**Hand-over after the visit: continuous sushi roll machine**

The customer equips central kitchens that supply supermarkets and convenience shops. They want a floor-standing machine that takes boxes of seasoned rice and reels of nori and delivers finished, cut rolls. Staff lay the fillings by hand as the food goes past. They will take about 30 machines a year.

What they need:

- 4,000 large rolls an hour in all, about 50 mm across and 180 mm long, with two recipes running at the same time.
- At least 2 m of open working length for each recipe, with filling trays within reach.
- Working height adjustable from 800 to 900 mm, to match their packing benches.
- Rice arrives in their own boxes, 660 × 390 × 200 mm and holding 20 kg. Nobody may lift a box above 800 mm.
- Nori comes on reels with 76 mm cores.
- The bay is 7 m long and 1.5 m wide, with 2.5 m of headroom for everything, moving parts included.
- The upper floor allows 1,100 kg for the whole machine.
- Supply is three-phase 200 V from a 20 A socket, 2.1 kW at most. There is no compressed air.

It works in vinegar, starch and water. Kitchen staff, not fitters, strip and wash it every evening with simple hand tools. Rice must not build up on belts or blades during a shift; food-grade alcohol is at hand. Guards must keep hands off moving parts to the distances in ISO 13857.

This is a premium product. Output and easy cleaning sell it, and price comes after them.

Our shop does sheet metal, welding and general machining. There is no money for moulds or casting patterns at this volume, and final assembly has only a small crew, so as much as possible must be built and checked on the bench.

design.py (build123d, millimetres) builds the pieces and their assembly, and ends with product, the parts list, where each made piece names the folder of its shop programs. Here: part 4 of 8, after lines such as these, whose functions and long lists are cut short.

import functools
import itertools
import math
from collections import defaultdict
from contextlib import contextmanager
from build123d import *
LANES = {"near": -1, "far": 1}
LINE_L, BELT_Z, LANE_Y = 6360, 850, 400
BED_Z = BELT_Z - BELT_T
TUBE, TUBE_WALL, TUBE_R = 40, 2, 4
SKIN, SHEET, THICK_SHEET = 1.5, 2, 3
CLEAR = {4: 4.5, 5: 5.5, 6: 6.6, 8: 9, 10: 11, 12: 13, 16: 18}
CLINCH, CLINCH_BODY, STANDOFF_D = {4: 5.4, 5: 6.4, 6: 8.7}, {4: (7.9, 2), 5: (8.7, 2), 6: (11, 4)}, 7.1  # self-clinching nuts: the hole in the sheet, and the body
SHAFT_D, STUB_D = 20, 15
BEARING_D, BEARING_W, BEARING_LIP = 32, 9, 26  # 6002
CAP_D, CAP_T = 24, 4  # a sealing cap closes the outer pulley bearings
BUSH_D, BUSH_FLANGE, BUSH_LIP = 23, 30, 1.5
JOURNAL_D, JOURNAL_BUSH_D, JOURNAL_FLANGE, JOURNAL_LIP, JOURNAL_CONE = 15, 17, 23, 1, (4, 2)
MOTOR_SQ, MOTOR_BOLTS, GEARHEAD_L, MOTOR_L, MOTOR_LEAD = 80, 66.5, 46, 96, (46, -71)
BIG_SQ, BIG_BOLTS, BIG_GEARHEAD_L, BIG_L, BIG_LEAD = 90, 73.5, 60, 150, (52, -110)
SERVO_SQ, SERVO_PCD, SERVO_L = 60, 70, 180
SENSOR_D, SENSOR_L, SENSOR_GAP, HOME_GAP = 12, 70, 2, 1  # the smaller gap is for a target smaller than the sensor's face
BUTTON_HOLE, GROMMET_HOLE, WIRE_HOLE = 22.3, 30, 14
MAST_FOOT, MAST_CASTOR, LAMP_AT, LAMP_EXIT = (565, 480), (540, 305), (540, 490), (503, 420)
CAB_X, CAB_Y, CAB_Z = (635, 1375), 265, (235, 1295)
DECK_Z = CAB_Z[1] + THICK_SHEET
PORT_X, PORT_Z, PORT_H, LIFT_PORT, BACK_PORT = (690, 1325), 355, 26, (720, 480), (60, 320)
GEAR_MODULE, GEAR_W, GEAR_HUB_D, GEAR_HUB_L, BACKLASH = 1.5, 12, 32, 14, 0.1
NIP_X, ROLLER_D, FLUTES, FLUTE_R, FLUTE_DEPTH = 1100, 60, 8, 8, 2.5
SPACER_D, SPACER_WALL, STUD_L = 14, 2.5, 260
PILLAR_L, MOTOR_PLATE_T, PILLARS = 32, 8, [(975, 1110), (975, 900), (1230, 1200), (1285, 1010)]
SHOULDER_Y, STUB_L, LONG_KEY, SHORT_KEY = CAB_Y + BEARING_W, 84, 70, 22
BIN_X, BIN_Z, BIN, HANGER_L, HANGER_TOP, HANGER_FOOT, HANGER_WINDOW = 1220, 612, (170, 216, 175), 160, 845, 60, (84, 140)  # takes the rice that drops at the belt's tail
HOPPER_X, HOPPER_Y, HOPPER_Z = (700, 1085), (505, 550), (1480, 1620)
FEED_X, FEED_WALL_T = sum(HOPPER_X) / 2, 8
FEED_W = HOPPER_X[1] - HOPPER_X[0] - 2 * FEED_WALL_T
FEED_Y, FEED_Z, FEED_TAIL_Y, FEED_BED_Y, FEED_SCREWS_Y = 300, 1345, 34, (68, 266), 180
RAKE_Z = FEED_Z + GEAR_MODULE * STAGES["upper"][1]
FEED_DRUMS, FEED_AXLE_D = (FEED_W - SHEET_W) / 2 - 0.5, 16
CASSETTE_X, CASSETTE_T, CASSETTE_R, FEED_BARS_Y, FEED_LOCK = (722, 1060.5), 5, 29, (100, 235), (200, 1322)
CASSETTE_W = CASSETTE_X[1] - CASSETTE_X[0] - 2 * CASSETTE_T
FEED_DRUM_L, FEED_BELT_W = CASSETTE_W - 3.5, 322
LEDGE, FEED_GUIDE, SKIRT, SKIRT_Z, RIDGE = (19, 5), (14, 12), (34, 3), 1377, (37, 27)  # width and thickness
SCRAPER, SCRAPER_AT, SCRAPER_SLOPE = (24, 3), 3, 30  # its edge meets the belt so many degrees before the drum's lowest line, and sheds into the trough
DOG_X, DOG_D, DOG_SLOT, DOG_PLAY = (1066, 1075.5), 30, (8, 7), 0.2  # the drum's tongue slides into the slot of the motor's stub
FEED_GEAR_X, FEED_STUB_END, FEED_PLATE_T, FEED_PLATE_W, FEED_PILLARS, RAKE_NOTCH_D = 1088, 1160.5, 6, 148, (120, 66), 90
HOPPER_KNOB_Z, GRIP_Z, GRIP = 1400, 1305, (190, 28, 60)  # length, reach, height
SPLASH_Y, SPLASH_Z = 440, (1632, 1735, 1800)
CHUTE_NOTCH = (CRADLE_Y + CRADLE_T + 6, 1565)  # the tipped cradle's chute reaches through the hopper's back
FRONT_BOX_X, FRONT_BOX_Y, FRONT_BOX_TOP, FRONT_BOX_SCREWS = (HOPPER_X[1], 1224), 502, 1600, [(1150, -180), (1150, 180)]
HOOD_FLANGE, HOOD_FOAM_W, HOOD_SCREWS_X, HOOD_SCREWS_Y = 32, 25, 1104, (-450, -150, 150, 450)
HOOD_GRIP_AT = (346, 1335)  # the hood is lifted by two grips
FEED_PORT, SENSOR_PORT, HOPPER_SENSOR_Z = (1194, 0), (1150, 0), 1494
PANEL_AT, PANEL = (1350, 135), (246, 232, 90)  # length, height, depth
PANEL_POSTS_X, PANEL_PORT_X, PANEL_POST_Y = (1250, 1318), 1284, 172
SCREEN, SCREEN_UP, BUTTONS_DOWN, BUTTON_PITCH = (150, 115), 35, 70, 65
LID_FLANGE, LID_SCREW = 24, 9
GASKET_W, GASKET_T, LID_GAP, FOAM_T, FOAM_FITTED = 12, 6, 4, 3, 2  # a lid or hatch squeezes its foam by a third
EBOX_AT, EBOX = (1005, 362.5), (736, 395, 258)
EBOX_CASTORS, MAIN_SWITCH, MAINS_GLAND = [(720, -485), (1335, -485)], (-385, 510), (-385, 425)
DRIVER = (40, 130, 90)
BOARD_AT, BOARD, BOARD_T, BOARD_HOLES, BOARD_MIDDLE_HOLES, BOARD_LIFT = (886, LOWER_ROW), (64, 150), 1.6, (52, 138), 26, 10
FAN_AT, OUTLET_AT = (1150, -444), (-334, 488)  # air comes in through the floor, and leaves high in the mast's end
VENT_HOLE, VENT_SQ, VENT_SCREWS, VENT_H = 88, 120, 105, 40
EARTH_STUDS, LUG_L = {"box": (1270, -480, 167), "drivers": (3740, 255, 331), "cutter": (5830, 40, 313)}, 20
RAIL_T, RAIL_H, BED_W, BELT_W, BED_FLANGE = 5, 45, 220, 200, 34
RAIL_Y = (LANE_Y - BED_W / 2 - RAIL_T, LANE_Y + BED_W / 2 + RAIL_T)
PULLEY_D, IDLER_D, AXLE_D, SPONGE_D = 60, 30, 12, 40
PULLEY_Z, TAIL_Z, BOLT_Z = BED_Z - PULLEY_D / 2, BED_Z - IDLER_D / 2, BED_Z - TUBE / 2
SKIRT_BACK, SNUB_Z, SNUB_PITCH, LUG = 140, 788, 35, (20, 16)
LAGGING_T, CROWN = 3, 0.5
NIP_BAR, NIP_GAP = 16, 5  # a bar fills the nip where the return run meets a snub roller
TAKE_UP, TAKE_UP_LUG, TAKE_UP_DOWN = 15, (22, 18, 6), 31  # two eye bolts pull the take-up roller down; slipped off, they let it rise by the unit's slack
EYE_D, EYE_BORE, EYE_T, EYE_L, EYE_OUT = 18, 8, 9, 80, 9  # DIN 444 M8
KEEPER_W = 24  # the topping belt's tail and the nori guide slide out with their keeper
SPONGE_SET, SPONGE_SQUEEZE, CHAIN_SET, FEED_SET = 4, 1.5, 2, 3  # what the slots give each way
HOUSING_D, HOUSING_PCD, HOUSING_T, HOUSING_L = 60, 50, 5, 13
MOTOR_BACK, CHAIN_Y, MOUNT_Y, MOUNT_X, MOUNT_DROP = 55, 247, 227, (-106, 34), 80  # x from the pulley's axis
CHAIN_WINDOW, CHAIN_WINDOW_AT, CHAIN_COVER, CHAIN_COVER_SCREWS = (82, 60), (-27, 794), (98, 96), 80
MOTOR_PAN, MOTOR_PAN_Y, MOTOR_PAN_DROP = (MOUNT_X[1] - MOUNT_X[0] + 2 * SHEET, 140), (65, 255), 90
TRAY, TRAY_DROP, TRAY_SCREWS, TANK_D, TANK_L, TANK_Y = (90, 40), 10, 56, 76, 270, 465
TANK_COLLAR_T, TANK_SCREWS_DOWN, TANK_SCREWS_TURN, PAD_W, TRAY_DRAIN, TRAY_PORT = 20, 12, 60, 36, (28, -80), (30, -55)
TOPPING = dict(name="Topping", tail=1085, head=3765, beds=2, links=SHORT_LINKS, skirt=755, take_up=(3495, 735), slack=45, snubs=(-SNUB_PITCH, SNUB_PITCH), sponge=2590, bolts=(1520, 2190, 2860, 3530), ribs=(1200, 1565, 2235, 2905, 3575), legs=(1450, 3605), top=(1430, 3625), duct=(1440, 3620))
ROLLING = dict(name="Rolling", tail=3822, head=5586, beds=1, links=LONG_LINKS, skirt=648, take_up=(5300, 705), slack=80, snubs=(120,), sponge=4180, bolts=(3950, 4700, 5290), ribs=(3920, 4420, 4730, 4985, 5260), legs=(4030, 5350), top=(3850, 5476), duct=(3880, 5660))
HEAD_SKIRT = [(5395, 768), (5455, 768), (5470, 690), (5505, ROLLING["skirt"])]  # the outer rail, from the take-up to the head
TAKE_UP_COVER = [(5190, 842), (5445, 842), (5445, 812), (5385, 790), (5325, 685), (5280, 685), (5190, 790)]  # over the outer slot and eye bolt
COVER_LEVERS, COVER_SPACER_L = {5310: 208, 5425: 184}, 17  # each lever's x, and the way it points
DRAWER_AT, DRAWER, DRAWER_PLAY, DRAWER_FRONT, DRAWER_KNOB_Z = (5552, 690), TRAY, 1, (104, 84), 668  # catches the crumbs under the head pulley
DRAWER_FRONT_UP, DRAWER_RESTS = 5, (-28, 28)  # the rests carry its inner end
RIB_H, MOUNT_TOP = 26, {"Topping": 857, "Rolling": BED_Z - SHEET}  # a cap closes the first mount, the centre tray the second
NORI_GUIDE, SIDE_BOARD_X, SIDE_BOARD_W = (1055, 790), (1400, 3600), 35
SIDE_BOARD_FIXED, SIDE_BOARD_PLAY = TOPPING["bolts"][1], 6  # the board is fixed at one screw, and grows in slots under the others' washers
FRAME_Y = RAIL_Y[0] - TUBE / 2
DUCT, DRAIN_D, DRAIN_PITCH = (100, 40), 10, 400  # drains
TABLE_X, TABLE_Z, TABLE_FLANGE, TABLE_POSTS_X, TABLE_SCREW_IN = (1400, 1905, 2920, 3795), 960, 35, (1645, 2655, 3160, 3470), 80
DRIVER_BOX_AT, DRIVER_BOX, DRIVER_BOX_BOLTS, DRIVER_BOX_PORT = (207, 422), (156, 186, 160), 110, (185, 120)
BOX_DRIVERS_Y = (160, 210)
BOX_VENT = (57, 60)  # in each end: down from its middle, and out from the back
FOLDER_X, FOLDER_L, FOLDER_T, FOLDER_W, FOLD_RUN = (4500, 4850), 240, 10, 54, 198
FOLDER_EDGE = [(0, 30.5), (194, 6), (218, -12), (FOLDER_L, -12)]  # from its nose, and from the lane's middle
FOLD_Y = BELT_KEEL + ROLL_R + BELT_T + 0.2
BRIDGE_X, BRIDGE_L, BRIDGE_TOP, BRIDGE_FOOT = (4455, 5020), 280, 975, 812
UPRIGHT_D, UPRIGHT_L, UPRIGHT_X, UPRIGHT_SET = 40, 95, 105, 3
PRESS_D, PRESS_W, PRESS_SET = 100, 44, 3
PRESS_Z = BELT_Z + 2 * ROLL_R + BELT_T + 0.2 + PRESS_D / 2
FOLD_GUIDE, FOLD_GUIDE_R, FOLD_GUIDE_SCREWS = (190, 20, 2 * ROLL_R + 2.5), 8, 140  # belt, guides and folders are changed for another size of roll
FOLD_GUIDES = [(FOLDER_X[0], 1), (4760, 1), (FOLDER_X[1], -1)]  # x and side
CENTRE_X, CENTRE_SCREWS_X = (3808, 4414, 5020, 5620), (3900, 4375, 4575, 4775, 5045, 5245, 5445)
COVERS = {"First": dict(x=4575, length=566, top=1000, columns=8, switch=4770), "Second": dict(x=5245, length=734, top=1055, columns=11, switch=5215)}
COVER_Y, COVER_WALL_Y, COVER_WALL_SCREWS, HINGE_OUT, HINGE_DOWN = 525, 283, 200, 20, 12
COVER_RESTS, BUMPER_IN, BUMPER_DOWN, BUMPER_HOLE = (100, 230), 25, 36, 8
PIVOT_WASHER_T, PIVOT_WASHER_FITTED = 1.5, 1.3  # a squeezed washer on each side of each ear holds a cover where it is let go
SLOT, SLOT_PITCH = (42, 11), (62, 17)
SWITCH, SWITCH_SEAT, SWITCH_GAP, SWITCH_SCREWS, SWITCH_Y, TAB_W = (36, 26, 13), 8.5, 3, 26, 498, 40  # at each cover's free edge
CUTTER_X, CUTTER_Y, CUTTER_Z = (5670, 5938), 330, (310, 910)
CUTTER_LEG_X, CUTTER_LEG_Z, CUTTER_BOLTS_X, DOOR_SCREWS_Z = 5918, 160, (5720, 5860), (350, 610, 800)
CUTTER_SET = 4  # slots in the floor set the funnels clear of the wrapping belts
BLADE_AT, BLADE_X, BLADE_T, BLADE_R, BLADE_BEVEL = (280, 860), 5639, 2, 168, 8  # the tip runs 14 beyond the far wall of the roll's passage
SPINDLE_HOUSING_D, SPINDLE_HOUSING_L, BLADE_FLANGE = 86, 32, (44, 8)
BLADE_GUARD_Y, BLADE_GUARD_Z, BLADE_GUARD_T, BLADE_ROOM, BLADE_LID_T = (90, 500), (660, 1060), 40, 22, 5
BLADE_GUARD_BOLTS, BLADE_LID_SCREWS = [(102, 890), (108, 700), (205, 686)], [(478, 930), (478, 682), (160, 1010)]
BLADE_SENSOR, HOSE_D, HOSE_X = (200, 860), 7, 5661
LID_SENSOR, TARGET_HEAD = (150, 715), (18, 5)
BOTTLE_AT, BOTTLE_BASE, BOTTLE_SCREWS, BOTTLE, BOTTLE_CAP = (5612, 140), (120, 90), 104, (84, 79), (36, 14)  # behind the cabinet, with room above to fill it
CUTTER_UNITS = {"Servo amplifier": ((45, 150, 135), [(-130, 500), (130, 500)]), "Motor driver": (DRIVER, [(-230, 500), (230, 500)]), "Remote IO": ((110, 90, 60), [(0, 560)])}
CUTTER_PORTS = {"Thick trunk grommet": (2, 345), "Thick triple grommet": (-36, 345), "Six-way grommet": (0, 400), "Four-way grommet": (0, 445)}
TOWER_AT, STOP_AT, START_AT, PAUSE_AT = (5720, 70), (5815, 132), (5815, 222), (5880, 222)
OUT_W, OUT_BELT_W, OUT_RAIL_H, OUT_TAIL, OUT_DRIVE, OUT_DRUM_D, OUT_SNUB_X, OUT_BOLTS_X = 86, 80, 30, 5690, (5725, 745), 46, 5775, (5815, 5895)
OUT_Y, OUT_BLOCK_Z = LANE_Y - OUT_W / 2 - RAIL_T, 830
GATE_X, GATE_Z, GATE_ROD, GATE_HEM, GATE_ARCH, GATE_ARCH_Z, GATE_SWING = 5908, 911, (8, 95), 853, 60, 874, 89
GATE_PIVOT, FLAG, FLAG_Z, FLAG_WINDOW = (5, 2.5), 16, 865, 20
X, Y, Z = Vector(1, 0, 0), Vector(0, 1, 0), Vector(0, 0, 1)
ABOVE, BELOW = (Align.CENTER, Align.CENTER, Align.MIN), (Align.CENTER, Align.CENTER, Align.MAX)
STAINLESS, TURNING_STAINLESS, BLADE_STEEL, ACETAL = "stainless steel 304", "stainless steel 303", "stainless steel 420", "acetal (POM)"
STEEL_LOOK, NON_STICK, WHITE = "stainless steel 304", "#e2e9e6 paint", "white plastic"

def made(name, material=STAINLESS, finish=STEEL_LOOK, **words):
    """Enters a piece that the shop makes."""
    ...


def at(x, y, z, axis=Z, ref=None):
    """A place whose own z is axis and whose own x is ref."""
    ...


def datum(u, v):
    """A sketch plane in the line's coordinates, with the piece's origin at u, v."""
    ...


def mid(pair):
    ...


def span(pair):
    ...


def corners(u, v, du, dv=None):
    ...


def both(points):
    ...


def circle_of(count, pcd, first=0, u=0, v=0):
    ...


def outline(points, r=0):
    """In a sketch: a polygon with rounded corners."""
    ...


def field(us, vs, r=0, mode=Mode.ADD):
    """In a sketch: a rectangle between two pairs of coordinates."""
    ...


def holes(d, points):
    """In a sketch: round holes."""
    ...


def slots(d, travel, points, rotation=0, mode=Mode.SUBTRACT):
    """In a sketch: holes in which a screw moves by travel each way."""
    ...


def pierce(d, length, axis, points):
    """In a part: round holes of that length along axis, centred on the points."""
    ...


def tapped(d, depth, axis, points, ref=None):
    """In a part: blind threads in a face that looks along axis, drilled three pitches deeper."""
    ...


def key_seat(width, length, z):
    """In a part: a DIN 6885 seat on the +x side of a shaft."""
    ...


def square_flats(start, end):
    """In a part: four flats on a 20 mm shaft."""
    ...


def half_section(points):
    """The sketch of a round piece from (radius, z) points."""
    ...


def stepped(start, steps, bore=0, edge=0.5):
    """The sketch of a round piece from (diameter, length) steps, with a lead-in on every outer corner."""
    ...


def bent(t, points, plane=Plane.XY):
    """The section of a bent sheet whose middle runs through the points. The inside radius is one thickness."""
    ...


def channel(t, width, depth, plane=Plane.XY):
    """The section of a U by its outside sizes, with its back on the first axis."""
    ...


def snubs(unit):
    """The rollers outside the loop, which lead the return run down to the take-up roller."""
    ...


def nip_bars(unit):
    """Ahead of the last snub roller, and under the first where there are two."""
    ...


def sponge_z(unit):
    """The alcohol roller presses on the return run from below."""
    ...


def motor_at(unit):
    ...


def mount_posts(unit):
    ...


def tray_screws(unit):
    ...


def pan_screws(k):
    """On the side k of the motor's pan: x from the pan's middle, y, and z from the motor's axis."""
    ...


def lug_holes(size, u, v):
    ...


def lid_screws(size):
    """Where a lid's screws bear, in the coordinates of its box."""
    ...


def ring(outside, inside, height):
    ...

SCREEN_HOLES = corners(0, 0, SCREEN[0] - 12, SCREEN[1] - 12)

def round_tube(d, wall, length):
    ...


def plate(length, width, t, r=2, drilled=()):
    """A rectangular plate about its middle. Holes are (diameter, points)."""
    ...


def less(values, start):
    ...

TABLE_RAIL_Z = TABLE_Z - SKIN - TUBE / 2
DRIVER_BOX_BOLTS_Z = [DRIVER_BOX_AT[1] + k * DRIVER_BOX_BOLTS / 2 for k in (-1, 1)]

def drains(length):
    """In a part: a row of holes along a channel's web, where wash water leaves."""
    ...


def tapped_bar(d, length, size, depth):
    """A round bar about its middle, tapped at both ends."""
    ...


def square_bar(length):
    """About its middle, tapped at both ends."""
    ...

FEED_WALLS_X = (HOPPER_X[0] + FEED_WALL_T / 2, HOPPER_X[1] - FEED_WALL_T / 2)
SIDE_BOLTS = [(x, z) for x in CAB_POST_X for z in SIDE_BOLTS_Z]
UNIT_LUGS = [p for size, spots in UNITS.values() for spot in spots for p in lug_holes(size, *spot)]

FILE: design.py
# ---------------------------------------------------------------- Feed unit and hopper

FEED_BAR_Z, FEED_PLATE_X = FEED_Z + (ROLLER_D - NIP_BAR) / 2 - THICK_SHEET, HOPPER_X[1] + PILLAR_L
FEED_POSTS = corners(FEED_Y, FEED_Z + 11, *FEED_PILLARS)


def feed_wall(front):
    with BuildPart() as wall:
        with BuildSketch(datum(0, DECK_Z)):
            field((-HOPPER_Y[0], HOPPER_Y[0]), (DECK_Z, HOPPER_Z[0]), 1.5)
            if front:
                holes(BUSH_D, both([(FEED_Y, FEED_Z), (FEED_Y, RAKE_Z)]))
                holes(8, both(FEED_POSTS))
            else:
                holes(JOURNAL_BUSH_D, both([(FEED_Y, RAKE_Z)]))
                holes(CLEAR[5], both([FEED_LOCK]))
        extrude(amount=FEED_WALL_T / 2, both=True)
        tapped(5, 15, -Y, [(k * FEED_SCREWS_Y, 0, 0) for k in (-1, 1)])
        for k in (-1, 1):
            tapped(5, 11, X * k, [(k * HOPPER_Y[0], HOPPER_KNOB_Z - DECK_Z, 0)])
    return wall.part


@made("Front feed wall")
def make_front_feed_wall():
    return feed_wall(True)


@made("Rear feed wall")
def make_rear_feed_wall():
    return feed_wall(False)


@made("Feed ledge")
def make_feed_ledge():
    return plate(LEDGE[0], 2 * FEED_Y, LEDGE[1], 1)


@made("Feed guide")
def make_feed_guide():
    """The cassettes' lock screws pass through it."""
    with BuildPart() as guide:
        Box(*FEED_GUIDE, 2 * FEED_LOCK[0] + 60)
        pierce(CLEAR[5], FEED_GUIDE[0] + 2, X, [(0, 0, k * FEED_LOCK[0]) for k in (-1, 1)])
    return guide.part


@made("Feed scraper")
def make_feed_scraper():
    """Takes the rice off the belt under its drum."""
    return plate(SCRAPER[0], FEED_W, SCRAPER[1], 1)


@made("Feed skirt")
def make_feed_skirt():
    """Lies over the belts' edges."""
    return plate(SKIRT[0], 2 * FEED_Y, SKIRT[1], 1)


@made("Feed ridge")
def make_feed_ridge():
    """Ties the walls, and roofs the gap between the two belts."""
    half, height = RIDGE
    with BuildPart() as ridge:
        extrude(bent(SHEET, [(-half, 0), (0, height), (half, 0)]), amount=FEED_W / 2, both=True)
    return ridge.part


@made("Cassette side")
def make_cassette_side():
    """Smaller than the belt's loop. The origin is on the drum's axis."""
    with BuildPart() as piece:
        with BuildSketch(datum(FEED_Y, FEED_Z)):
            slots(2 * CASSETTE_R, (FEED_Y - FEED_TAIL_Y) / 2, [((FEED_Y + FEED_TAIL_Y) / 2, FEED_Z)], mode=Mode.ADD)
            holes(BUSH_D, [(FEED_Y, FEED_Z)])
            slots(CLEAR[6], FEED_SET, [(FEED_TAIL_Y, FEED_Z)])
            holes(CLEAR[6], [(y, FEED_BAR_Z) for y in FEED_BARS_Y])
            holes(5, [FEED_LOCK])
        extrude(amount=CASSETTE_T / 2, both=True)
    return piece.part


@made("Feed bed")
def make_feed_bed():
    return plate(CASSETTE_W - 1, span(FEED_BED_Y), THICK_SHEET, 1)


@made("Feed bar")
def make_feed_bar():
    return square_bar(CASSETTE_W)


@made("Feed tube")
def make_feed_tube():
    return round_tube(DRUM_TUBE_D, 2, FEED_DRUM_L)


TONGUE = less((DOG_X[0] - 0.5, DOG_X[0] + DOG_SLOT[1] - 0.5), mid(CASSETTE_X))
FEED_KEY_X, RAKE_KEY_X = FEED_GEAR_X + 1 + LONG_KEY / 2, FEED_GEAR_X + 2 + SHORT_KEY / 2
RAKE_FLATS, RAKE_END = (0.5 - FEED_W / 2, FEED_W / 2 - 0.5), HOPPER_X[0] - JOURNAL_LIP - 0.3 - FEED_X


@made("Feed shaft")
def make_feed_shaft():
    start = -span(CASSETTE_X) / 2 - 2
    with BuildPart() as shaft:
        revolve(stepped(start, [(SHAFT_D, TONGUE[1] - start)]), Axis.Z)
        with Locations(*[(k * (SHAFT_D + DOG_SLOT[0] - DOG_PLAY) / 2, 0, TONGUE[0]) for k in (-1, 1)]):
            Box(SHAFT_D, SHAFT_D, span(TONGUE), align=ABOVE, mode=Mode.SUBTRACT)
    return shaft.part


def feed_stub_blank():
    with BuildPart() as blank:
        revolve(stepped(0, [(DOG_D, span(DOG_X)), (SHAFT_D, FEED_GEAR_X - DOG_X[1]), (STUB_D, FEED_STUB_END - FEED_GEAR_X)]), Axis.Z)
    return blank.part


@made("Feed stub", TURNING_STAINLESS)
def make_feed_stub():
    """Carries the rake's driving gear, and runs in the gearmotor. The origin is in its slotted end."""
    with BuildPart() as stub:
        add(feed_stub_blank())
        Box(2 * DOG_D, *DOG_SLOT, align=ABOVE, mode=Mode.SUBTRACT)
        key_seat(5, LONG_KEY, FEED_KEY_X - DOG_X[0])
    return stub.part


@made("Rake shaft", TURNING_STAINLESS)
def make_rake_shaft():
    shoulder = FEED_GEAR_X - FEED_X
    with BuildPart() as shaft:
        revolve(stepped(RAKE_END, [(JOURNAL_D, RAKE_FLATS[0] - RAKE_END), (SHAFT_D, shoulder - RAKE_FLATS[0]), (STUB_D, GEAR_W + GEAR_HUB_L + 1)]), Axis.Z)
        square_flats(*RAKE_FLATS)
        key_seat(5, SHORT_KEY, RAKE_KEY_X - FEED_X)
        tapped(5, 16, -Z, [(0, 0, RAKE_END)])
    return shaft.part


@made("Feed motor plate")
def make_feed_motor_plate():
    """The notch lets the rake's shaft out with its gear."""
    with BuildPart() as piece:
        with BuildSketch(datum(FEED_Y, FEED_Z)):
            field((FEED_Y - FEED_PLATE_W / 2, FEED_Y + FEED_PLATE_W / 2), (FEED_Z - 42, FEED_Z + 58), 8)
            holes(RAKE_NOTCH_D, [(FEED_Y, RAKE_Z)])
            holes(22, [(FEED_Y, FEED_Z)])
            holes(6, corners(FEED_Y, FEED_Z, MOTOR_BOLTS))
            holes(CLEAR[8], FEED_POSTS)
        extrude(amount=FEED_PLATE_T / 2, both=True)
    return piece.part


def idler(length, axle=AXLE_D, d=IDLER_D):
    with BuildPart() as roller:
        revolve(stepped(-length / 2, [(d, length)], axle + 0.2), Axis.Z)
    return roller.part


@made("Feed idler", ACETAL, WHITE)
def make_feed_idler():
    return idler(CASSETTE_W - 1, FEED_AXLE_D, ROLLER_D)


@made("Feed axle", TURNING_STAINLESS)
def make_feed_axle():
    return tapped_bar(FEED_AXLE_D, CASSETTE_W, 6, 13)


def hopper_wall(notched):
    low, high = HOPPER_Y[0] - 0.1, HOPPER_Y[1] - 0.1
    with BuildPart() as wall:
        with BuildSketch():
            outline([(-low, 0), (low, 0), (high, span(HOPPER_Z)), (-high, span(HOPPER_Z))])
            if notched:
                field((-CHUTE_NOTCH[0], CHUTE_NOTCH[0]), (CHUTE_NOTCH[1] - HOPPER_Z[0], span(HOPPER_Z) + 10), 5, Mode.SUBTRACT)
        extrude(amount=SKIN / 2, both=True)
    return wall.part


@made("Hopper wall", finish=NON_STICK)
def make_hopper_wall():
    return hopper_wall(False)


@made("Hopper back", finish=NON_STICK)
def make_hopper_back():
    return hopper_wall(True)


@made("Hopper end", finish=NON_STICK)
def make_hopper_end():
    with BuildPart() as end:
        extrude(bent(SKIN, [(SKIN / 2, DECK_Z + 2 - HOPPER_Z[0]), (SKIN / 2, 0), (span(HOPPER_Y) + SKIN / 2, span(HOPPER_Z))]), amount=span(HOPPER_X) / 2 + 4, both=True)
        pierce(CLEAR[5], 6, X, [(0, HOPPER_KNOB_Z - HOPPER_Z[0], x - FEED_X) for x in FEED_WALLS_X])
    return end.part


@made("Hopper grip", finish=NON_STICK)
def make_hopper_grip():
    length, reach, height = GRIP
    with BuildPart() as grip:
        extrude(bent(SHEET, [(SHEET / 2, height), (SHEET / 2, height - 25), (reach - SHEET / 2, height - 25), (reach - SHEET / 2, 0)]), amount=length / 2, both=True)
    return grip.part


@made("Splash guard", finish=NON_STICK)
def make_splash_guard():
    """It stands on the hopper's front wall; a tab at each wing's tip butts on the rear wall."""
    wing, tab, (low, knee, top) = span(FEED_WALLS_X), 25, less(SPLASH_Z, HOPPER_Z[1])
    with BuildPart() as guard:
        extrude(channel(SKIN, 2 * SPLASH_Y, wing, Plane.XY.offset(-tab)), amount=knee + tab)
        with BuildSketch(Plane.YZ):
            outline([(8, knee), (wing, low), (wing, knee)])
            outline([(0, 0), (0, -tab), (wing - tab, -tab), (wing - 2 * tab, 0)])
        extrude(amount=SPLASH_Y, both=True, mode=Mode.SUBTRACT)
        with BuildSketch(Plane.XZ):
            field((8 - SPLASH_Y, SPLASH_Y - 8), (10, top), 6)
        extrude(amount=-SKIN)
    return guard.part


# ---------------------------------------------------------------- Boxes: a bent body with its back on z = 0, two welded ends and a lid

def box_body(size, back=(), bottom=(), top=(), port=None):
    """Holes are (diameter, points): (x, y) in the back, (x, z) in the bottom and top."""
    length, height, depth = size
    with BuildPart() as body:
        extrude(channel(SHEET, height, depth, Plane.YZ), amount=length / 2, both=True)
        for d, points in back:
            pierce(d, 6, Z, [(x, y, 0) for x, y in points])
        for k, drilled in ((-1, bottom), (1, top)):
            for d, points in drilled:
                pierce(d, 10, Y, [(x, k * height / 2, z) for x, z in points])
        if port:
            with BuildSketch():
                field(*port, 10)
            extrude(amount=SHEET, mode=Mode.SUBTRACT)
    return body.part


def lid_holes(size):
    return CLINCH[5], sorted({(x, z) for x, _, z in lid_screws(size)})


def box_end(width, depth, drilled=()):
    with BuildPart() as end:
        with BuildSketch():
            field((SHEET - width / 2, width / 2 - SHEET), (SHEET, depth), SHEET + 0.2)
            for d, points in drilled:
                holes(d, points)
        extrude(amount=SHEET / 2, both=True)
    return end.part


def box_lid(size, drilled=(), window=None):
    """The lid's face is z = 0; its flanges reach back over the body."""
    length, height, depth = size
    with BuildPart() as lid:
        extrude(channel(SHEET, height + 2 * SHEET, LID_FLANGE, Plane(origin=(0, 0, 0), x_dir=-Y, z_dir=X)), amount=length / 2, both=True)
        pierce(CLEAR[5], 10, Y, [(x, y, z - depth - SHEET - LID_GAP) for x, y, z in lid_screws(size)])
        for d, points in drilled:
            pierce(d, 6, Z, [(x, y, 0) for x, y in points])
        if window:
            with BuildSketch():
                field(*window, 0)
            extrude(amount=-SHEET, mode=Mode.SUBTRACT)
    return lid.part


HOOD_D, HOOD_H = span(FRONT_BOX_X), FRONT_BOX_TOP - DECK_Z
HOOD_SEAT = HOOD_H - SHEET - FOAM_FITTED


@made("Front box back")
def make_front_box_back():
    """Floor, back and top flange. It is welded to the feed wall, and shuts the gears off from the rice."""
    def back(points):
        return [(0, z - DECK_Z, y) for y, z in points]

    def level(height, points):
        return [(x - FRONT_BOX_X[0], height, y) for x, y in points]

    t = SHEET / 2
    with BuildPart() as tray:
        extrude(bent(SHEET, [(HOOD_D - SHEET - 0.5, t), (t, t), (t, HOOD_SEAT - t), (HOOD_FLANGE, HOOD_SEAT - t)]), amount=FRONT_BOX_Y - SHEET - 0.5, both=True)
        for d, points in ((BUSH_FLANGE + 2, both([(FEED_Y, RAKE_Z)])), (SHAFT_D + 2, both([(FEED_Y, FEED_Z)])), (21, both(FEED_POSTS)), (CLEAR[12], [(0, HOPPER_SENSOR_Z)])):
            pierce(d, 6, X, back(points))
        pierce(GROMMET_HOLE + 8, 6, Y, level(0, [FEED_PORT, SENSOR_PORT]))
        pierce(CLINCH[5], 6, Y, level(0, FRONT_BOX_SCREWS) + level(HOOD_SEAT, [(HOOD_SCREWS_X, y) for y in HOOD_SCREWS_Y]))
    return tray.part


@made("Front box")
def make_front_box():
    """A hood, which stands on the deck and lifts straight off the feed drives."""
    with BuildPart() as hood:
        extrude(bent(SHEET, [(0, HOOD_H - SHEET / 2), (HOOD_D - SHEET / 2, HOOD_H - SHEET / 2), (HOOD_D - SHEET / 2, 0)]), amount=FRONT_BOX_Y, both=True)
        pierce(CLEAR[5], 6, Y, [(HOOD_SCREWS_X - FRONT_BOX_X[0], HOOD_H, y) for y in HOOD_SCREWS_Y])
        pierce(CLINCH[5], 6, X, [(HOOD_D, z - DECK_Z, y) for y, z in both([HOOD_GRIP_AT])])
    return hood.part


@made("Front box end")
def make_front_box_end():
    return plate(HOOD_D - SHEET, HOOD_H - SHEET, SHEET, SHEET + 0.2)


def panel_body(s):
    out = PANEL_POST_Y - PANEL_AT[1]
    return box_body(PANEL, top=[lid_holes(PANEL)], bottom=[lid_holes(PANEL), (CLEAR[8], [(s * (PANEL_AT[0] - x), out) for x in PANEL_POSTS_X]), (GROMMET_HOLE, [(s * (PANEL_AT[0] - PANEL_PORT_X), out)])])


@made("Far panel body")
def make_far_panel_body():
    return panel_body(1)


@made("Near panel body")
def make_near_panel_body():
    return panel_body(-1)


@made("Panel end")
def make_panel_end():
    return box_end(*PANEL[1:])


PANEL_BUTTONS = {"Emergency stop": -BUTTON_PITCH, "Stop button": 0, "Start button": BUTTON_PITCH}


@made("Panel lid")
def make_panel_lid():
    w, h = SCREEN[0] / 2 - 12.5, SCREEN[1] / 2 - 9.5
    return box_lid(PANEL, [(CLINCH[4], [(u, v + SCREEN_UP) for u, v in SCREEN_HOLES]), (BUTTON_HOLE, [(u, -BUTTONS_DOWN) for u in PANEL_BUTTONS.values()])], ((-w, w), (SCREEN_UP - h, SCREEN_UP + h)))


EBOX_Y = -CAB_Y - SHEET


def in_ebox(points):
    return [(x - EBOX_AT[0], z - EBOX_AT[1]) for x, z in points]


def vent_holes(u, v):
    return (VENT_HOLE, [(u, v)]), (CLINCH[4], corners(u, v, VENT_SCREWS))


def board_posts(u=0, v=0):
    """Two in the middle take the screwdriver's push on the terminals."""
    return corners(u, v, *BOARD_HOLES) + [(u + k * BOARD_MIDDLE_HOLES / 2, v) for k in (-1, 1)]


@made("Electrical box")
def make_electrical_box():
    stud_x, stud_y, _ = EARTH_STUDS["box"]
    return box_body(EBOX, back=[(CLINCH[4], in_ebox(UNIT_LUGS)), (STANDOFF_D, in_ebox(board_posts(*BOARD_AT))), (CLEAR[8], in_ebox(SIDE_BOLTS))], top=[lid_holes(EBOX)],
                    bottom=[lid_holes(EBOX), (CLEAR[16], [(x - EBOX_AT[0], EBOX_Y - y) for x, y in EBOX_CASTORS]), (CLEAR[6], [(stud_x - EBOX_AT[0], EBOX_Y - stud_y)]),
                            *vent_holes(FAN_AT[0] - EBOX_AT[0], EBOX_Y - FAN_AT[1])],
                    port=(less(PORT_X, EBOX_AT[0]), [PORT_Z - EBOX_AT[1] + k * PORT_H / 2 for k in (-1, 1)]))


@made("Switch end")
def make_switch_end():
    return box_end(*EBOX[1:], [(BUTTON_HOLE, [(z - EBOX_AT[1], EBOX_Y - y) for y, z in (MAIN_SWITCH, MAINS_GLAND)])])


@made("Mast end")
def make_mast_end():
    return box_end(*EBOX[1:], [(WIRE_HOLE, [(LAMP_EXIT[1] - EBOX_AT[1], EBOX_Y + LAMP_EXIT[0])]), *vent_holes(OUTLET_AT[1] - EBOX_AT[1], EBOX_Y - OUTLET_AT[0])])


@made("Electrical box lid")
def make_electrical_box_lid():
    return box_lid(EBOX)


@made("Interlock board", "FR4", "green")
def make_interlock_board():
    with BuildPart() as board:
        with BuildSketch():
            Rectangle(*BOARD)
            holes(4.3, board_posts())
        extrude(amount=BOARD_T)
    return board.part


@made("Driver box")
def make_driver_box():
    walls = [lid_holes(DRIVER_BOX), (GROMMET_HOLE, [(DRIVER_BOX_PORT[0] - DRIVER_BOX_AT[0], DRIVER_BOX_PORT[1])])]
    stud_x, stud_y, _ = EARTH_STUDS["drivers"]
    stud = [(CLEAR[6], [(stud_y - DRIVER_BOX_AT[0], stud_x - TOPPING["legs"][1] - TUBE / 2)])]
    lugs = [p for y in BOX_DRIVERS_Y for p in lug_holes(DRIVER, y - DRIVER_BOX_AT[0], 0)]
    return box_body(DRIVER_BOX, [(CLINCH[4], lugs), (CLEAR[8], [(FRAME_Y - DRIVER_BOX_AT[0], z - DRIVER_BOX_AT[1]) for z in DRIVER_BOX_BOLTS_Z])], walls + stud, walls + stud)


@made("Driver box end")
def make_driver_box_end():
    return box_end(*DRIVER_BOX[1:], [(BUTTON_HOLE, [BOX_VENT])])


@made("Driver box lid", finish="black paint")
def make_driver_box_lid():
    return box_lid(DRIVER_BOX)


# ---------------------------------------------------------------- Topping and rolling conveyors

KEPT_ROLLERS = [(TOPPING["tail"], TAIL_Z), NORI_GUIDE]
KEEPER_AT, KEEPER_PITCH = tuple(mid(pair) for pair in zip(*KEPT_ROLLERS)), math.dist(*KEPT_ROLLERS)

def conveyor_rail(unit, inner):
    """The origin is the drive pulley's axis. The inner rail reaches down to carry the motor's mount."""
    head, low, lobe = unit["head"], BED_Z - RAIL_H, sponge_z(unit) - 32
    end, back, hem = head + HOUSING_D / 2, head - SKIRT_BACK, motor_at(unit)[1] - MOUNT_DROP if inner else unit["skirt"]
    left, right = (unit["sponge"] + k * TRAY[0] / 2 for k in (-1, 1))
    start = [(NORI_GUIDE[0] - 15, BED_Z), (NORI_GUIDE[0] - 15, NORI_GUIDE[1] - 15), (unit["tail"], NORI_GUIDE[1] - 15), (unit["tail"] + 40, low)] if unit is TOPPING else [(unit["tail"] - 18, BED_Z), (unit["tail"] - 18, low)]
    x, z = unit["take_up"]
    deep = z - TAKE_UP_DOWN - TAKE_UP_LUG[2]
    if unit is TOPPING:
        wide = SNUB_PITCH + 18
        skirt = [(x - wide, low), (x - wide, SNUB_Z - 12), (x - 15, deep), (x + 15, deep), (x + wide + 27, SNUB_Z - 12), (x + wide + 27, low), (back, low)]
    else:
        skirt = [(x - 70, low), (x - 15, deep), *([(back, deep)] if inner else [(x + 15, deep), *HEAD_SKIRT])]
    with BuildPart() as rail:
        with BuildSketch(datum(head, PULLEY_Z)):
            outline([*start, (left, low), (left, lobe), (right, lobe), (right, low), *skirt, *[(back, hem)] * (skirt[-1][1] != hem), (end, hem), (end, BED_Z)], 5)
            with Locations((end, PULLEY_Z)):
                SlotCenterToCenter(HOUSING_D, SHAFT_D + 2, mode=Mode.SUBTRACT)
            slots(AXLE_D + 0.4, (unit["slack"] + TAKE_UP) / 2, [(x, z + (unit["slack"] - TAKE_UP) / 2)], 90)
            slots(CLEAR[6], SPONGE_SET, [(unit["sponge"], sponge_z(unit))], 90)
            holes(4, circle_of(3, HOUSING_PCD, 60, head, PULLEY_Z))
            holes(CLEAR[8], [(x, BOLT_Z) for x in (unit["bolts"] if inner or unit is TOPPING else (*BRIDGE_X, *COVER_LEVERS))] + mount_posts(unit) * inner)
            holes(CLEAR[6], [*snubs(unit), *nip_bars(unit)] + [(unit["tail"], TAIL_Z)] * (unit is ROLLING))
            if unit is TOPPING:
                holes(AXLE_D + 0.4, KEPT_ROLLERS)
                if not inner:
                    holes(5, [KEEPER_AT])
            elif not inner:
                half = DRAWER[0] / 2 + DRAWER_PLAY
                field((DRAWER_AT[0] - half, DRAWER_AT[0] + half), (DRAWER_AT[1], DRAWER_AT[1] + DRAWER[1] + 2 * DRAWER_PLAY), 2, Mode.SUBTRACT)
                holes(8, [(DRAWER_AT[0], DRAWER_KNOB_Z)])
            holes(CLEAR[5], tray_screws(unit))
        extrude(amount=RAIL_T / 2, both=True)
    return rail.part


@made("Topping inner rail")
def make_topping_inner_rail():
    return conveyor_rail(TOPPING, True)


@made("Topping outer rail")
def make_topping_outer_rail():
    return conveyor_rail(TOPPING, False)


@made("Rolling inner rail")
def make_rolling_inner_rail():
    return conveyor_rail(ROLLING, True)


@made("Rolling outer rail")
def make_rolling_outer_rail():
    return conveyor_rail(ROLLING, False)


FOLD_GUIDE_Y = FOLD_Y + FOLD_GUIDE[1] / 2
FOLD_SCREWS = [(x + k * FOLD_GUIDE_SCREWS / 2, hand * FOLD_GUIDE_Y) for x, hand in FOLD_GUIDES for k in (-1, 1)]


def bed_x(unit):
    return unit["tail"] + 18, unit["head"] - 33


def slider_bed(unit):
    start, length = bed_x(unit)[0], span(bed_x(unit)) / unit["beds"]
    with BuildPart() as bed:
        extrude(channel(SHEET, BED_W, BED_FLANGE), amount=length)
        drains(length)
        bolts_x = [*unit["bolts"], *((*BRIDGE_X, *COVER_LEVERS) if unit is ROLLING else ())]
        pierce(CLEAR[8], BED_W + 2, X, [(0, BED_Z - z, (x - start) % length) for x, z in [*((x, BOLT_Z) for x in bolts_x), mount_posts(unit)[0]]])
        if unit is ROLLING:
            pierce(CLINCH[6], 6, Y, [(-y, 0, x - start) for x, y in FOLD_SCREWS])
            switches = [(k * (SWITCH_Y - LANE_Y), 0, cover["switch"] - start) for cover in COVERS.values() for k in (-1, 1)]  # on both edges, for either lane
            pierce(8, 6, Y, switches)
            pierce(CLINCH[4], 6, Y, [Vector(spot) + Z * k * SWITCH_SCREWS / 2 for spot in switches for k in (-1, 1)])
    return bed.part


@made("Topping bed")
def make_topping_bed():
    return slider_bed(TOPPING)


@made("Rolling bed")
def make_rolling_bed():
    return slider_bed(ROLLING)


@made("Bed rib")
def make_bed_rib():
    return plate(BED_W - 2 * SHEET, RIB_H, RAIL_T, 2.5)


@made("Take-up lug")
def make_take_up_lug():
    """A fork, open away from the rail. The origin is on the eye bolt's axis."""
    width, reach, t = TAKE_UP_LUG
    with BuildPart() as lug:
        with BuildSketch():
            field((-width / 2, width / 2), (-EYE_OUT, reach - EYE_OUT), 1)
            slots(8.4, reach / 2, [(0, reach / 2)], 90)
        extrude(amount=-t)
    return lug.part


@made("Take-up axle", TURNING_STAINLESS)
def make_take_up_axle():
    """Passes through the slots of both rails; an eye bolt slips onto each end."""
    half, end = span(RAIL_Y) / 2 + EYE_OUT - EYE_T / 2 - 0.5, (EYE_BORE - 0.1, EYE_T + 1)
    with BuildPart() as axle:
        revolve(stepped(-half - end[1], [end, (AXLE_D, 2 * half), end]), Axis.Z)
    return axle.part


@made("Take-up cover")
def make_take_up_cover():
    with BuildPart() as cover:
        with BuildSketch(datum(*ROLLING["take_up"])):
            outline(TAKE_UP_COVER, 10)
            holes(CLEAR[8], [(x, BOLT_Z) for x in COVER_LEVERS])
        extrude(amount=SHEET / 2, both=True)
    return cover.part


@made("Cover spacer")
def make_cover_spacer():
    return round_tube(SPACER_D, SPACER_WALL, COVER_SPACER_L)


DRAWER_L = span(RAIL_Y) - RAIL_T - 2 * DRAWER_PLAY


@made("Crumb drawer")
def make_crumb_drawer():
    """The origin is in the floor, at the inner end."""
    with BuildPart() as drawer:
        extrude(channel(SHEET, *DRAWER), amount=DRAWER_L)
    return drawer.part


@made("Drawer front")
def make_drawer_front():
    return plate(*DRAWER_FRONT, SHEET, 8, [(CLEAR[8], [(0, DRAWER_KNOB_Z - DRAWER_AT[1] - DRAWER_FRONT_UP)])])


@made("Bin hanger")
def make_bin_hanger():
    """A runner under each of the topping conveyor's rails. The origin is in the lane's middle, level with its underside."""
    reach = (span(RAIL_Y) + SHEET) / 2
    with BuildPart() as hanger:
        extrude(bent(SHEET, [(reach - HANGER_FOOT, SHEET / 2), (reach, SHEET / 2), (reach, HANGER_TOP - BIN_Z + SHEET)]), amount=HANGER_L / 2, both=True)
        with BuildSketch(Plane.YZ):
            field((40, 40 + HANGER_WINDOW[1]), (-HANGER_WINDOW[0] / 2, HANGER_WINDOW[0] / 2), 12)
        extrude(amount=2 * reach, both=True, mode=Mode.SUBTRACT)
    return hanger.part


@made("Slide axle", TURNING_STAINLESS)
def make_slide_axle():
    """Lies in both rails, and is drawn out by its keeper."""
    with BuildPart() as axle:
        revolve(stepped(-span(RAIL_Y), [(AXLE_D, span(RAIL_Y))], edge=1), Axis.Z)
        tapped(6, 15, Z, [(0, 0, 0)])
    return axle.part


@made("Axle keeper")
def make_axle_keeper():
    with BuildPart() as keeper:
        with BuildSketch():
            SlotCenterToCenter(KEEPER_PITCH, KEEPER_W)
            holes(CLEAR[6], [(k * KEEPER_PITCH / 2, 0) for k in (-1, 1)])
            holes(CLEAR[5], [(0, 0)])
        extrude(amount=THICK_SHEET)
    return keeper.part


@made("Cover rest")
def make_cover_rest():
    return plate(*LUG, RAIL_T, 1)


DRUM_TUBE_D = PULLEY_D - 2 * LAGGING_T


@made("Pulley tube")
def make_pulley_tube():
    return round_tube(DRUM_TUBE_D, 2, BED_W - 4)


@made("Pulley disc")
def make_pulley_disc():
    return ring(DRUM_TUBE_D - 4.2, SHAFT_D + 0.2, RAIL_T)


PULLEY_KEY_Y = CHAIN_Y + 10


@made("Pulley shaft")
def make_pulley_shaft():
    start = CHAIN_Y - 3
    with BuildPart() as shaft:
        revolve(stepped(start - LANE_Y, [(STUB_D, RAIL_Y[0] - start), (SHAFT_D, span(RAIL_Y)), (STUB_D, BEARING_W)]), Axis.Z)
        key_seat(5, SHORT_KEY, PULLEY_KEY_Y - LANE_Y + 1)
    return shaft.part


@made("Bearing housing", TURNING_STAINLESS)
def make_bearing_housing():
    with BuildPart() as housing:
        revolve(stepped(0, [(HOUSING_D, HOUSING_T), (41, HOUSING_L - HOUSING_T)], CAP_D), Axis.Z)
        revolve(half_section([(0, 0), (BEARING_D / 2 + 0.5, 0), (BEARING_D / 2, 0.5), (BEARING_D / 2, BEARING_W), (0, BEARING_W)]), Axis.Z, mode=Mode.SUBTRACT)
        pierce(CLEAR[4], 2 * HOUSING_T, Z, [(u, v, 0) for u, v in circle_of(3, HOUSING_PCD, 60)])
    return housing.part


@made("Idler", ACETAL, WHITE)
def make_idler():
    return idler(BED_W - 1)


@made("Idler axle", TURNING_STAINLESS)
def make_idler_axle():
    return tapped_bar(AXLE_D, BED_W, 6, 16)


@made("Nip bar")
def make_nip_bar():
    return square_bar(BED_W)


@made("Alcohol tray")
def make_alcohol_tray():
    with BuildPart() as tray:
        extrude(channel(SHEET, *TRAY), amount=BED_W / 2, both=True)
        pierce(BUTTON_HOLE, 6, Y, [(0, 0, TANK_Y - LANE_Y)])
        pierce(WIRE_HOLE, 6, Y, [(TRAY_PORT[0], 0, TRAY_PORT[1])])
        pierce(DRAIN_D, 6, Y, [(TRAY_DRAIN[0], 0, TRAY_DRAIN[1])])  # what is wiped off the belt drips out, away from the tank
    return tray.part


@made("Tray end")
def make_tray_end():
    return box_end(*TRAY, [(CLINCH[5], [(k * TRAY_SCREWS / 2, TRAY[1] - 10) for k in (-1, 1)])])


TANK_SCREWS = [X.rotate(Axis.Z, k * TANK_SCREWS_TURN) for k in (-1, 1)]


@made("Alcohol tank")
def make_alcohol_tank():
    """An open cup, which comes off its collar to be filled and washed."""
    with BuildPart() as tank:
        add(round_tube(TANK_D, SKIN, TANK_L))
        for way in TANK_SCREWS:
            with Locations(at(*(way * TANK_D / 2 + Z * TANK_SCREWS_DOWN), way, Z)):
                Cylinder(CLEAR[5] / 2, 6, mode=Mode.SUBTRACT)
    return tank.part


@made("Tank collar")
def make_tank_collar():
    d = TANK_D - 2 * SKIN - 0.4
    with BuildPart() as collar:
        revolve(stepped(0, [(d, TANK_COLLAR_T)], 23, 1), Axis.Z)
        for way in TANK_SCREWS:
            tapped(5, 17, way, [way * d / 2 + Z * TANK_SCREWS_DOWN], Z)
    return collar.part


@made("Tank bottom")
def make_tank_bottom():
    with BuildPart() as bottom:
        Cylinder(TANK_D / 2, SHEET, align=ABOVE)
    return bottom.part


MOTOR_FACE_Y = MOUNT_Y - THICK_SHEET
PAN_PORT_Y, MOUNT_DEPTH = MOTOR_FACE_Y + BIG_LEAD[1], RAIL_Y[0] - MOTOR_FACE_Y - 0.5


@made("Motor pan")
def make_motor_pan():
    """The origin is in the floor, at the closed end."""
    with BuildPart() as pan:
        extrude(channel(SHEET, *MOTOR_PAN), amount=span(MOTOR_PAN_Y))
        pierce(GROMMET_HOLE, 6, Y, [(0, 0, PAN_PORT_Y - MOTOR_PAN_Y[0])])
        pierce(CLEAR[5], MOTOR_PAN[0] + 2, X, [(0, z + MOTOR_PAN_DROP, y - MOTOR_PAN_Y[0]) for _, y, z in pan_screws(1)])
    return pan.part


@made("Motor pan end")
def make_motor_pan_end():
    return box_end(*MOTOR_PAN)


def motor_mount(unit, s):
    """A channel that carries the gearmotor and covers its chain, which its slots tighten and its window lets a hand close. The origin is in the motor's face, at the height of its axis."""
    middle, (motor_x, motor_z) = unit["head"] + mid(MOUNT_X), motor_at(unit)

    def web(points):
        return [(x - middle, 0, z - motor_z) for x, z in points]

    with BuildPart() as mount:
        extrude(channel(THICK_SHEET, span(MOUNT_X), MOUNT_DEPTH, Plane.XY.offset(-MOUNT_DROP)), amount=MOUNT_TOP[unit["name"]] - motor_z + MOUNT_DROP)
        pierce(34.4, 8, Y, web([(motor_x, motor_z)]))
        pierce(CLEAR[8], 8, Y, web(corners(motor_x, motor_z, BIG_BOLTS)))
        with BuildSketch(Plane.XZ):
            slots(8.5, CHAIN_SET, [(x, z) for x, _, z in web(mount_posts(unit))], 90, Mode.ADD)
            with Locations((unit["head"] + CHAIN_WINDOW_AT[0] - middle, CHAIN_WINDOW_AT[1] - motor_z)):
                RectangleRounded(*CHAIN_WINDOW, 8)
                with GridLocations(1, CHAIN_COVER_SCREWS, 1, 2):
                    Circle(CLINCH[5] / 2)
        extrude(amount=-THICK_SHEET, mode=Mode.SUBTRACT)
        pierce(CLINCH[5], span(MOUNT_X) + 2, X, [(0, y - MOTOR_FACE_Y, z) for _, y, z in pan_screws(1)])
        if s < 0:
            mirror(about=Plane.XZ, mode=Mode.REPLACE)
    return mount.part


@made("Near topping mount")
def make_near_topping_mount():
    return motor_mount(TOPPING, -1)


@made("Far topping mount")
def make_far_topping_mount():
    return motor_mount(TOPPING, 1)


@made("Near rolling mount")
def make_near_rolling_mount():
    return motor_mount(ROLLING, -1)


@made("Far rolling mount")
def make_far_rolling_mount():
    return motor_mount(ROLLING, 1)


@made("Mount cap")
def make_mount_cap():
    return plate(span(MOUNT_X) - 2 * THICK_SHEET, MOUNT_DEPTH - THICK_SHEET, SHEET, THICK_SHEET + 0.2)


@made("Chain cover")
def make_chain_cover():
    return plate(*CHAIN_COVER, SKIN, 6, [(CLEAR[5], [(0, k * CHAIN_COVER_SCREWS / 2) for k in (-1, 1)])])


@made("Mount spacer")
def make_mount_spacer():
    return round_tube(SPACER_D, SPACER_WALL, RAIL_Y[0] - MOUNT_Y)


SIDE_BOARD_SLOTS = [x - SIDE_BOARD_X[0] for x in TOPPING["bolts"] if x != SIDE_BOARD_FIXED]


@made("Side board", "HDPE", WHITE)
def make_side_board():
    with BuildPart() as board:
        with BuildSketch():
            RectangleRounded(SIDE_BOARD_W, TUBE, 3)
        extrude(amount=span(SIDE_BOARD_X))
        pierce(CLEAR[8], SIDE_BOARD_W + 2, X, [(0, 0, SIDE_BOARD_FIXED - SIDE_BOARD_X[0])])
        with BuildSketch(Plane.YZ):
            slots(CLEAR[8], SIDE_BOARD_PLAY, [(0, x) for x in SIDE_BOARD_SLOTS], 90, Mode.ADD)
        extrude(amount=SIDE_BOARD_W, both=True, mode=Mode.SUBTRACT)
    return board.part


def table_pan(k):
    length = TABLE_X[k + 1] - TABLE_X[k]
    with BuildPart() as pan:
        extrude(channel(SKIN, 2 * (RAIL_Y[0] + SKIN), TABLE_FLANGE), amount=length / 2 - 0.5, both=True)
        pierce(CLEAR[5], 2 * RAIL_Y[0] + 10, X, [(0, TABLE_Z - TABLE_RAIL_Z, i * (length / 2 - TABLE_SCREW_IN)) for i in (-1, 1)])
    return pan.part


@made("First table pan")
def make_first_table_pan():
    return table_pan(0)


@made("Second table pan")
def make_second_table_pan():
    return table_pan(1)


@made("Third table pan")
def make_third_table_pan():
    return table_pan(2)


# ---------------------------------------------------------------- Forming units and their covers

BRIDGE_Y = (RAIL_Y[1] - BED_W - LANE_Y, RAIL_Y[1] - LANE_Y)
UPRIGHT_Y = FOLD_Y + UPRIGHT_D / 2


@made("Forming bridge")
def make_forming_bridge():
    t = THICK_SHEET
    inner, outer = BRIDGE_Y[0] - t / 2, BRIDGE_Y[1] + t / 2
    with BuildPart() as bridge:
        extrude(bent(t, [(inner, BED_Z - BRIDGE_TOP), (inner, -t / 2), (outer, -t / 2), (outer, BRIDGE_FOOT - BRIDGE_TOP)]), amount=BRIDGE_L / 2, both=True)
        with BuildSketch(Plane.XZ):
            RectangleRounded(PRESS_W + 6, PRESS_D, 5)
            slots(CLEAR[6], UPRIGHT_SET, corners(0, 0, 2 * UPRIGHT_Y, 2 * UPRIGHT_X), mode=Mode.ADD)
        extrude(amount=t, mode=Mode.SUBTRACT)
        with BuildSketch(Plane.YZ):
            slots(CLEAR[6], PRESS_SET, [(PRESS_Z - BRIDGE_TOP, 0)], mode=Mode.ADD)
        extrude(amount=BED_W, both=True, mode=Mode.SUBTRACT)
        pierce(CLEAR[8], 10, X, [(outer, BOLT_Z - BRIDGE_TOP, 0)])
    return bridge.part


@made("Upright roller", ACETAL, WHITE)
def make_upright_roller():
    with BuildPart() as roller:
        revolve(stepped(-UPRIGHT_L, [(UPRIGHT_D, UPRIGHT_L)], AXLE_D, 1.5), Axis.Z)
    return roller.part


@made("Upright pin", TURNING_STAINLESS)
def make_upright_pin():
    with BuildPart() as pin:
        revolve(stepped(-UPRIGHT_L - 5, [(18, 4), (AXLE_D - 0.1, UPRIGHT_L + 1)]), Axis.Z)
        tapped(6, 15, Z, [(0, 0, 0)])
    return pin.part


@made("Press wheel", ACETAL, WHITE)
def make_press_wheel():
    with BuildPart() as wheel:
        revolve(stepped(-PRESS_W / 2, [(PRESS_D, PRESS_W), (18, 2 * mid(BRIDGE_Y))], AXLE_D + 0.2, 1.5), Axis.Z)
    return wheel.part


@made("Wheel spacer")
def make_wheel_spacer():
    return round_tube(16, SKIN, -BRIDGE_Y[0] - PRESS_W / 2 - 0.5)


@made("Fold guide", "HDPE", WHITE)
def make_fold_guide():
    length, width, height = FOLD_GUIDE
    with BuildPart() as guide:
        with BuildSketch():
            RectangleRounded(length, width, FOLD_GUIDE_R)
        extrude(amount=height)
        pierce(CLEAR[6], 2 * height, Z, [(k * FOLD_GUIDE_SCREWS / 2, 0, 0) for k in (-1, 1)])
    return guide.part


@made("Folder", "HDPE", WHITE)
def make_folder():
    """A plough on top of a fold guide: its edge lays the belt over the roll, and its tail holds it down. Turned over, it serves the other edge."""
    with BuildPart() as folder:
        with BuildSketch(datum(FOLDER_L / 2, 0)):
            outline([*FOLDER_EDGE, (FOLDER_L, FOLDER_W), (0, FOLDER_W)], 10)
            holes(CLEAR[6], [(FOLDER_L / 2 + k * FOLD_GUIDE_SCREWS / 2, FOLD_GUIDE_Y) for k in (-1, 1)])
        extrude(amount=FOLDER_T / 2, both=True)
    return folder.part


def centre_tray(k):
    start, end = CENTRE_X[k:k + 2]
    with BuildPart() as tray:
        with BuildSketch(datum(start, 0)):
            field((start + 1, end - 1), (1 - RAIL_Y[0], RAIL_Y[0] - 1), 3)
            for s in LANES.values():
                holes(CLEAR[5], [(x, s * FRAME_Y) for x in CENTRE_SCREWS_X if start < x < end])
        extrude(amount=SHEET)
    return tray.part


@made("First centre tray")
def make_first_centre_tray():
    return centre_tray(0)


@made("Second centre tray")
def make_second_centre_tray():
    return centre_tray(1)


@made("Third centre tray")
def make_third_centre_tray():
    return centre_tray(2)


def cover_wall(cover):
    """The origin is on the centre tray, in the face that looks at the belt. The cover swings between the two ears."""
    height, half = cover["top"] - BED_Z - SHEET, cover["length"] / 2 + PIVOT_WASHER_FITTED + SHEET / 2
    with BuildPart() as wall:
        extrude(bent(SHEET, [(FRAME_Y - 12 - COVER_WALL_Y, SHEET / 2), (-SHEET / 2, SHEET / 2), (-SHEET / 2, height)]), amount=cover["length"] / 2 - 4, both=True)
        ears = [(HINGE_OUT + HINGE_DOWN, -half), (-SHEET / 2, -half), (-SHEET / 2, half), (HINGE_OUT + HINGE_DOWN, half)]
        extrude(bent(SHEET, ears, Plane.XZ.offset(-height)), amount=2 * HINGE_DOWN)
        pierce(7.1, 2 * half + 4, Z, [(HINGE_OUT, height - HINGE_DOWN, 0)])
        pierce(CLEAR[5], 6, Y, [(FRAME_Y - COVER_WALL_Y, 0, k * COVER_WALL_SCREWS) for k in (-1, 0, 1)])
        pierce(BUMPER_HOLE, 6, X, [(0, height - BUMPER_DOWN, i * (cover["length"] / 2 - BUMPER_IN)) for i in (-1, 1)])
    return wall.part


def slotted_cover(cover):
    """The origin is on the hinge line."""
    top, out, half = HINGE_DOWN - SKIN / 2, COVER_Y - COVER_WALL_Y - HINGE_OUT - SKIN / 2, (cover["length"] - SKIN) / 2
    with BuildPart() as hood:
        extrude(bent(SKIN, [(-8, top), (out, top), (out, BED_Z - cover["top"] + HINGE_DOWN)]), amount=half - 1.5 * SKIN, both=True)
        extrude(bent(SKIN, [(-HINGE_DOWN, -half), (top, -half), (top, half), (-HINGE_DOWN, half)], Plane.YZ.offset(-8)), amount=out + 2)
        with BuildSketch(Plane(origin=(0, HINGE_DOWN, 0), x_dir=Z, z_dir=Y), Plane(origin=(out + SKIN / 2, 0, 0), x_dir=Z, z_dir=X)):
            with Locations((0, 42), (0, 84)):
                with GridLocations(*SLOT_PITCH, cover["columns"], 2):
                    Rectangle(*SLOT)
        with BuildSketch(Plane(origin=(0, HINGE_DOWN, 0), x_dir=Z, z_dir=Y)):
            with Locations((0, 126), (0, 168)):
                with GridLocations(*SLOT_PITCH, cover["columns"], 2):
                    Rectangle(*SLOT)
        extrude(amount=-SKIN, mode=Mode.SUBTRACT)
        pierce(CLEAR[5], 2 * half + 4, Z, [(0, 0, 0)])
    return hood.part


TAB_Y = COVER_Y - SKIN - TAB_W / 2


@made("Magnet tab")
def make_magnet_tab():
    return plate(SWITCH[0] + 4, TAB_W, THICK_SHEET, 1, [(CLINCH[4], [(k * SWITCH_SCREWS / 2, SWITCH_Y - TAB_Y) for k in (-1, 1)])])


@made("First cover wall")
def make_first_cover_wall():
    return cover_wall(COVERS["First"])


@made("Second cover wall")
def make_second_cover_wall():
    return cover_wall(COVERS["Second"])


@made("First cover")
def make_first_cover():
    return slotted_cover(COVERS["First"])


@made("Second cover")
def make_second_cover():
    return slotted_cover(COVERS["Second"])


# ---------------------------------------------------------------- Cutter

CUTTER_IN = CUTTER_X[0] + THICK_SHEET
BLADE_GUARD_X = CUTTER_X[0] - BLADE_GUARD_T
DOOR_SCREW_X = CUTTER_X[1] - LID_SCREW
SERVO_KEY_X = CUTTER_IN + SPINDLE_HOUSING_L + 20


@made("Cutter shell")
def make_cutter_shell():
    base = CUTTER_Z[0] + THICK_SHEET

    def back(points):
        return [(-y, 0, z - base) for y, z in points]

    def sides(points):
        return [(0, x - CUTTER_X[0], z - base) for x, z in points]

    with BuildPart() as shell:
        extrude(channel(THICK_SHEET, 2 * CUTTER_Y, span(CUTTER_X)), amount=span(CUTTER_Z) - 2 * THICK_SHEET)
        pierce(24, 8, Y, back(both([BLADE_AT])))
        pierce(CLEAR[5], 8, Y, back(both(circle_of(4, SERVO_PCD, 0, *BLADE_AT)[1:])))
        pierce(CLINCH[6], 8, Y, back(both(BLADE_GUARD_BOLTS)))
        pierce(SENSOR_D, 8, Y, back(both([BLADE_SENSOR, LID_SENSOR])))
        pierce(GROMMET_HOLE, 8, Y, back(CUTTER_PORTS.values()))
        pierce(CLINCH[4], 8, Y, back([p for size, spots in CUTTER_UNITS.values() for spot in spots for p in lug_holes(size, *spot)]))
        for d, points in ((24, [OUT_DRIVE]), (SENSOR_D, [(GATE_X, FLAG_Z)]), (CLINCH[6], corners(*OUT_DRIVE, MOTOR_BOLTS)), (CLEAR[8], [(x, OUT_BLOCK_Z) for x in OUT_BOLTS_X]), (CLINCH[5], [(DOOR_SCREW_X, z) for z in DOOR_SCREWS_Z])):
            pierce(d, 2 * CUTTER_Y + 2, X, sides(points))
    return shell.part


def cutter_plate(drilled, slotted=()):
    with BuildPart() as piece:
        with BuildSketch(datum(CUTTER_X[0], 0)):
            field(CUTTER_X, (-CUTTER_Y, CUTTER_Y), 2 * THICK_SHEET)
            for d, points in drilled:
                holes(d, points)
            if slotted:
                slots(CLEAR[8], CUTTER_SET, slotted)
        extrude(amount=THICK_SHEET)
    return piece.part


@made("Cutter floor")
def make_cutter_floor():
    return cutter_plate([(CLEAR[6], [EARTH_STUDS["cutter"][:2]])], [(x, s * FRAME_Y) for x in CUTTER_BOLTS_X for s in LANES.values()])


@made("Bottle shelf")
def make_bottle_shelf():
    """It reaches inward from the cutter's beam. The origin is under the bottle."""
    with BuildPart() as shelf:
        with BuildSketch():
            field((-BOTTLE_BASE[0] / 2 - 2, FRAME_Y + TUBE / 2 - TUBE_R - BOTTLE_AT[1]), (-BOTTLE_BASE[1] / 2, BOTTLE_BASE[1] / 2), 8)
            holes(CLINCH[4], [(k * BOTTLE_SCREWS / 2, 0) for k in (-1, 1)])
        extrude(amount=THICK_SHEET / 2, both=True)
    return shelf.part


@made("Cutter top")
def make_cutter_top():
    return cutter_plate([(BUTTON_HOLE, [(x, s * y) for x, y in (TOWER_AT, STOP_AT, START_AT, PAUSE_AT) for s in LANES.values()])])


@made("Cutter door")
def make_cutter_door():
    with BuildPart() as door:
        extrude(channel(SHEET, 2 * (CUTTER_Y + SHEET), LID_FLANGE), amount=span(CUTTER_Z))
        pierce(CLEAR[5], 2 * CUTTER_Y + 10, X, [(0, LID_SCREW + SHEET + LID_GAP, z - CUTTER_Z[0]) for z in DOOR_SCREWS_Z])
    return door.part
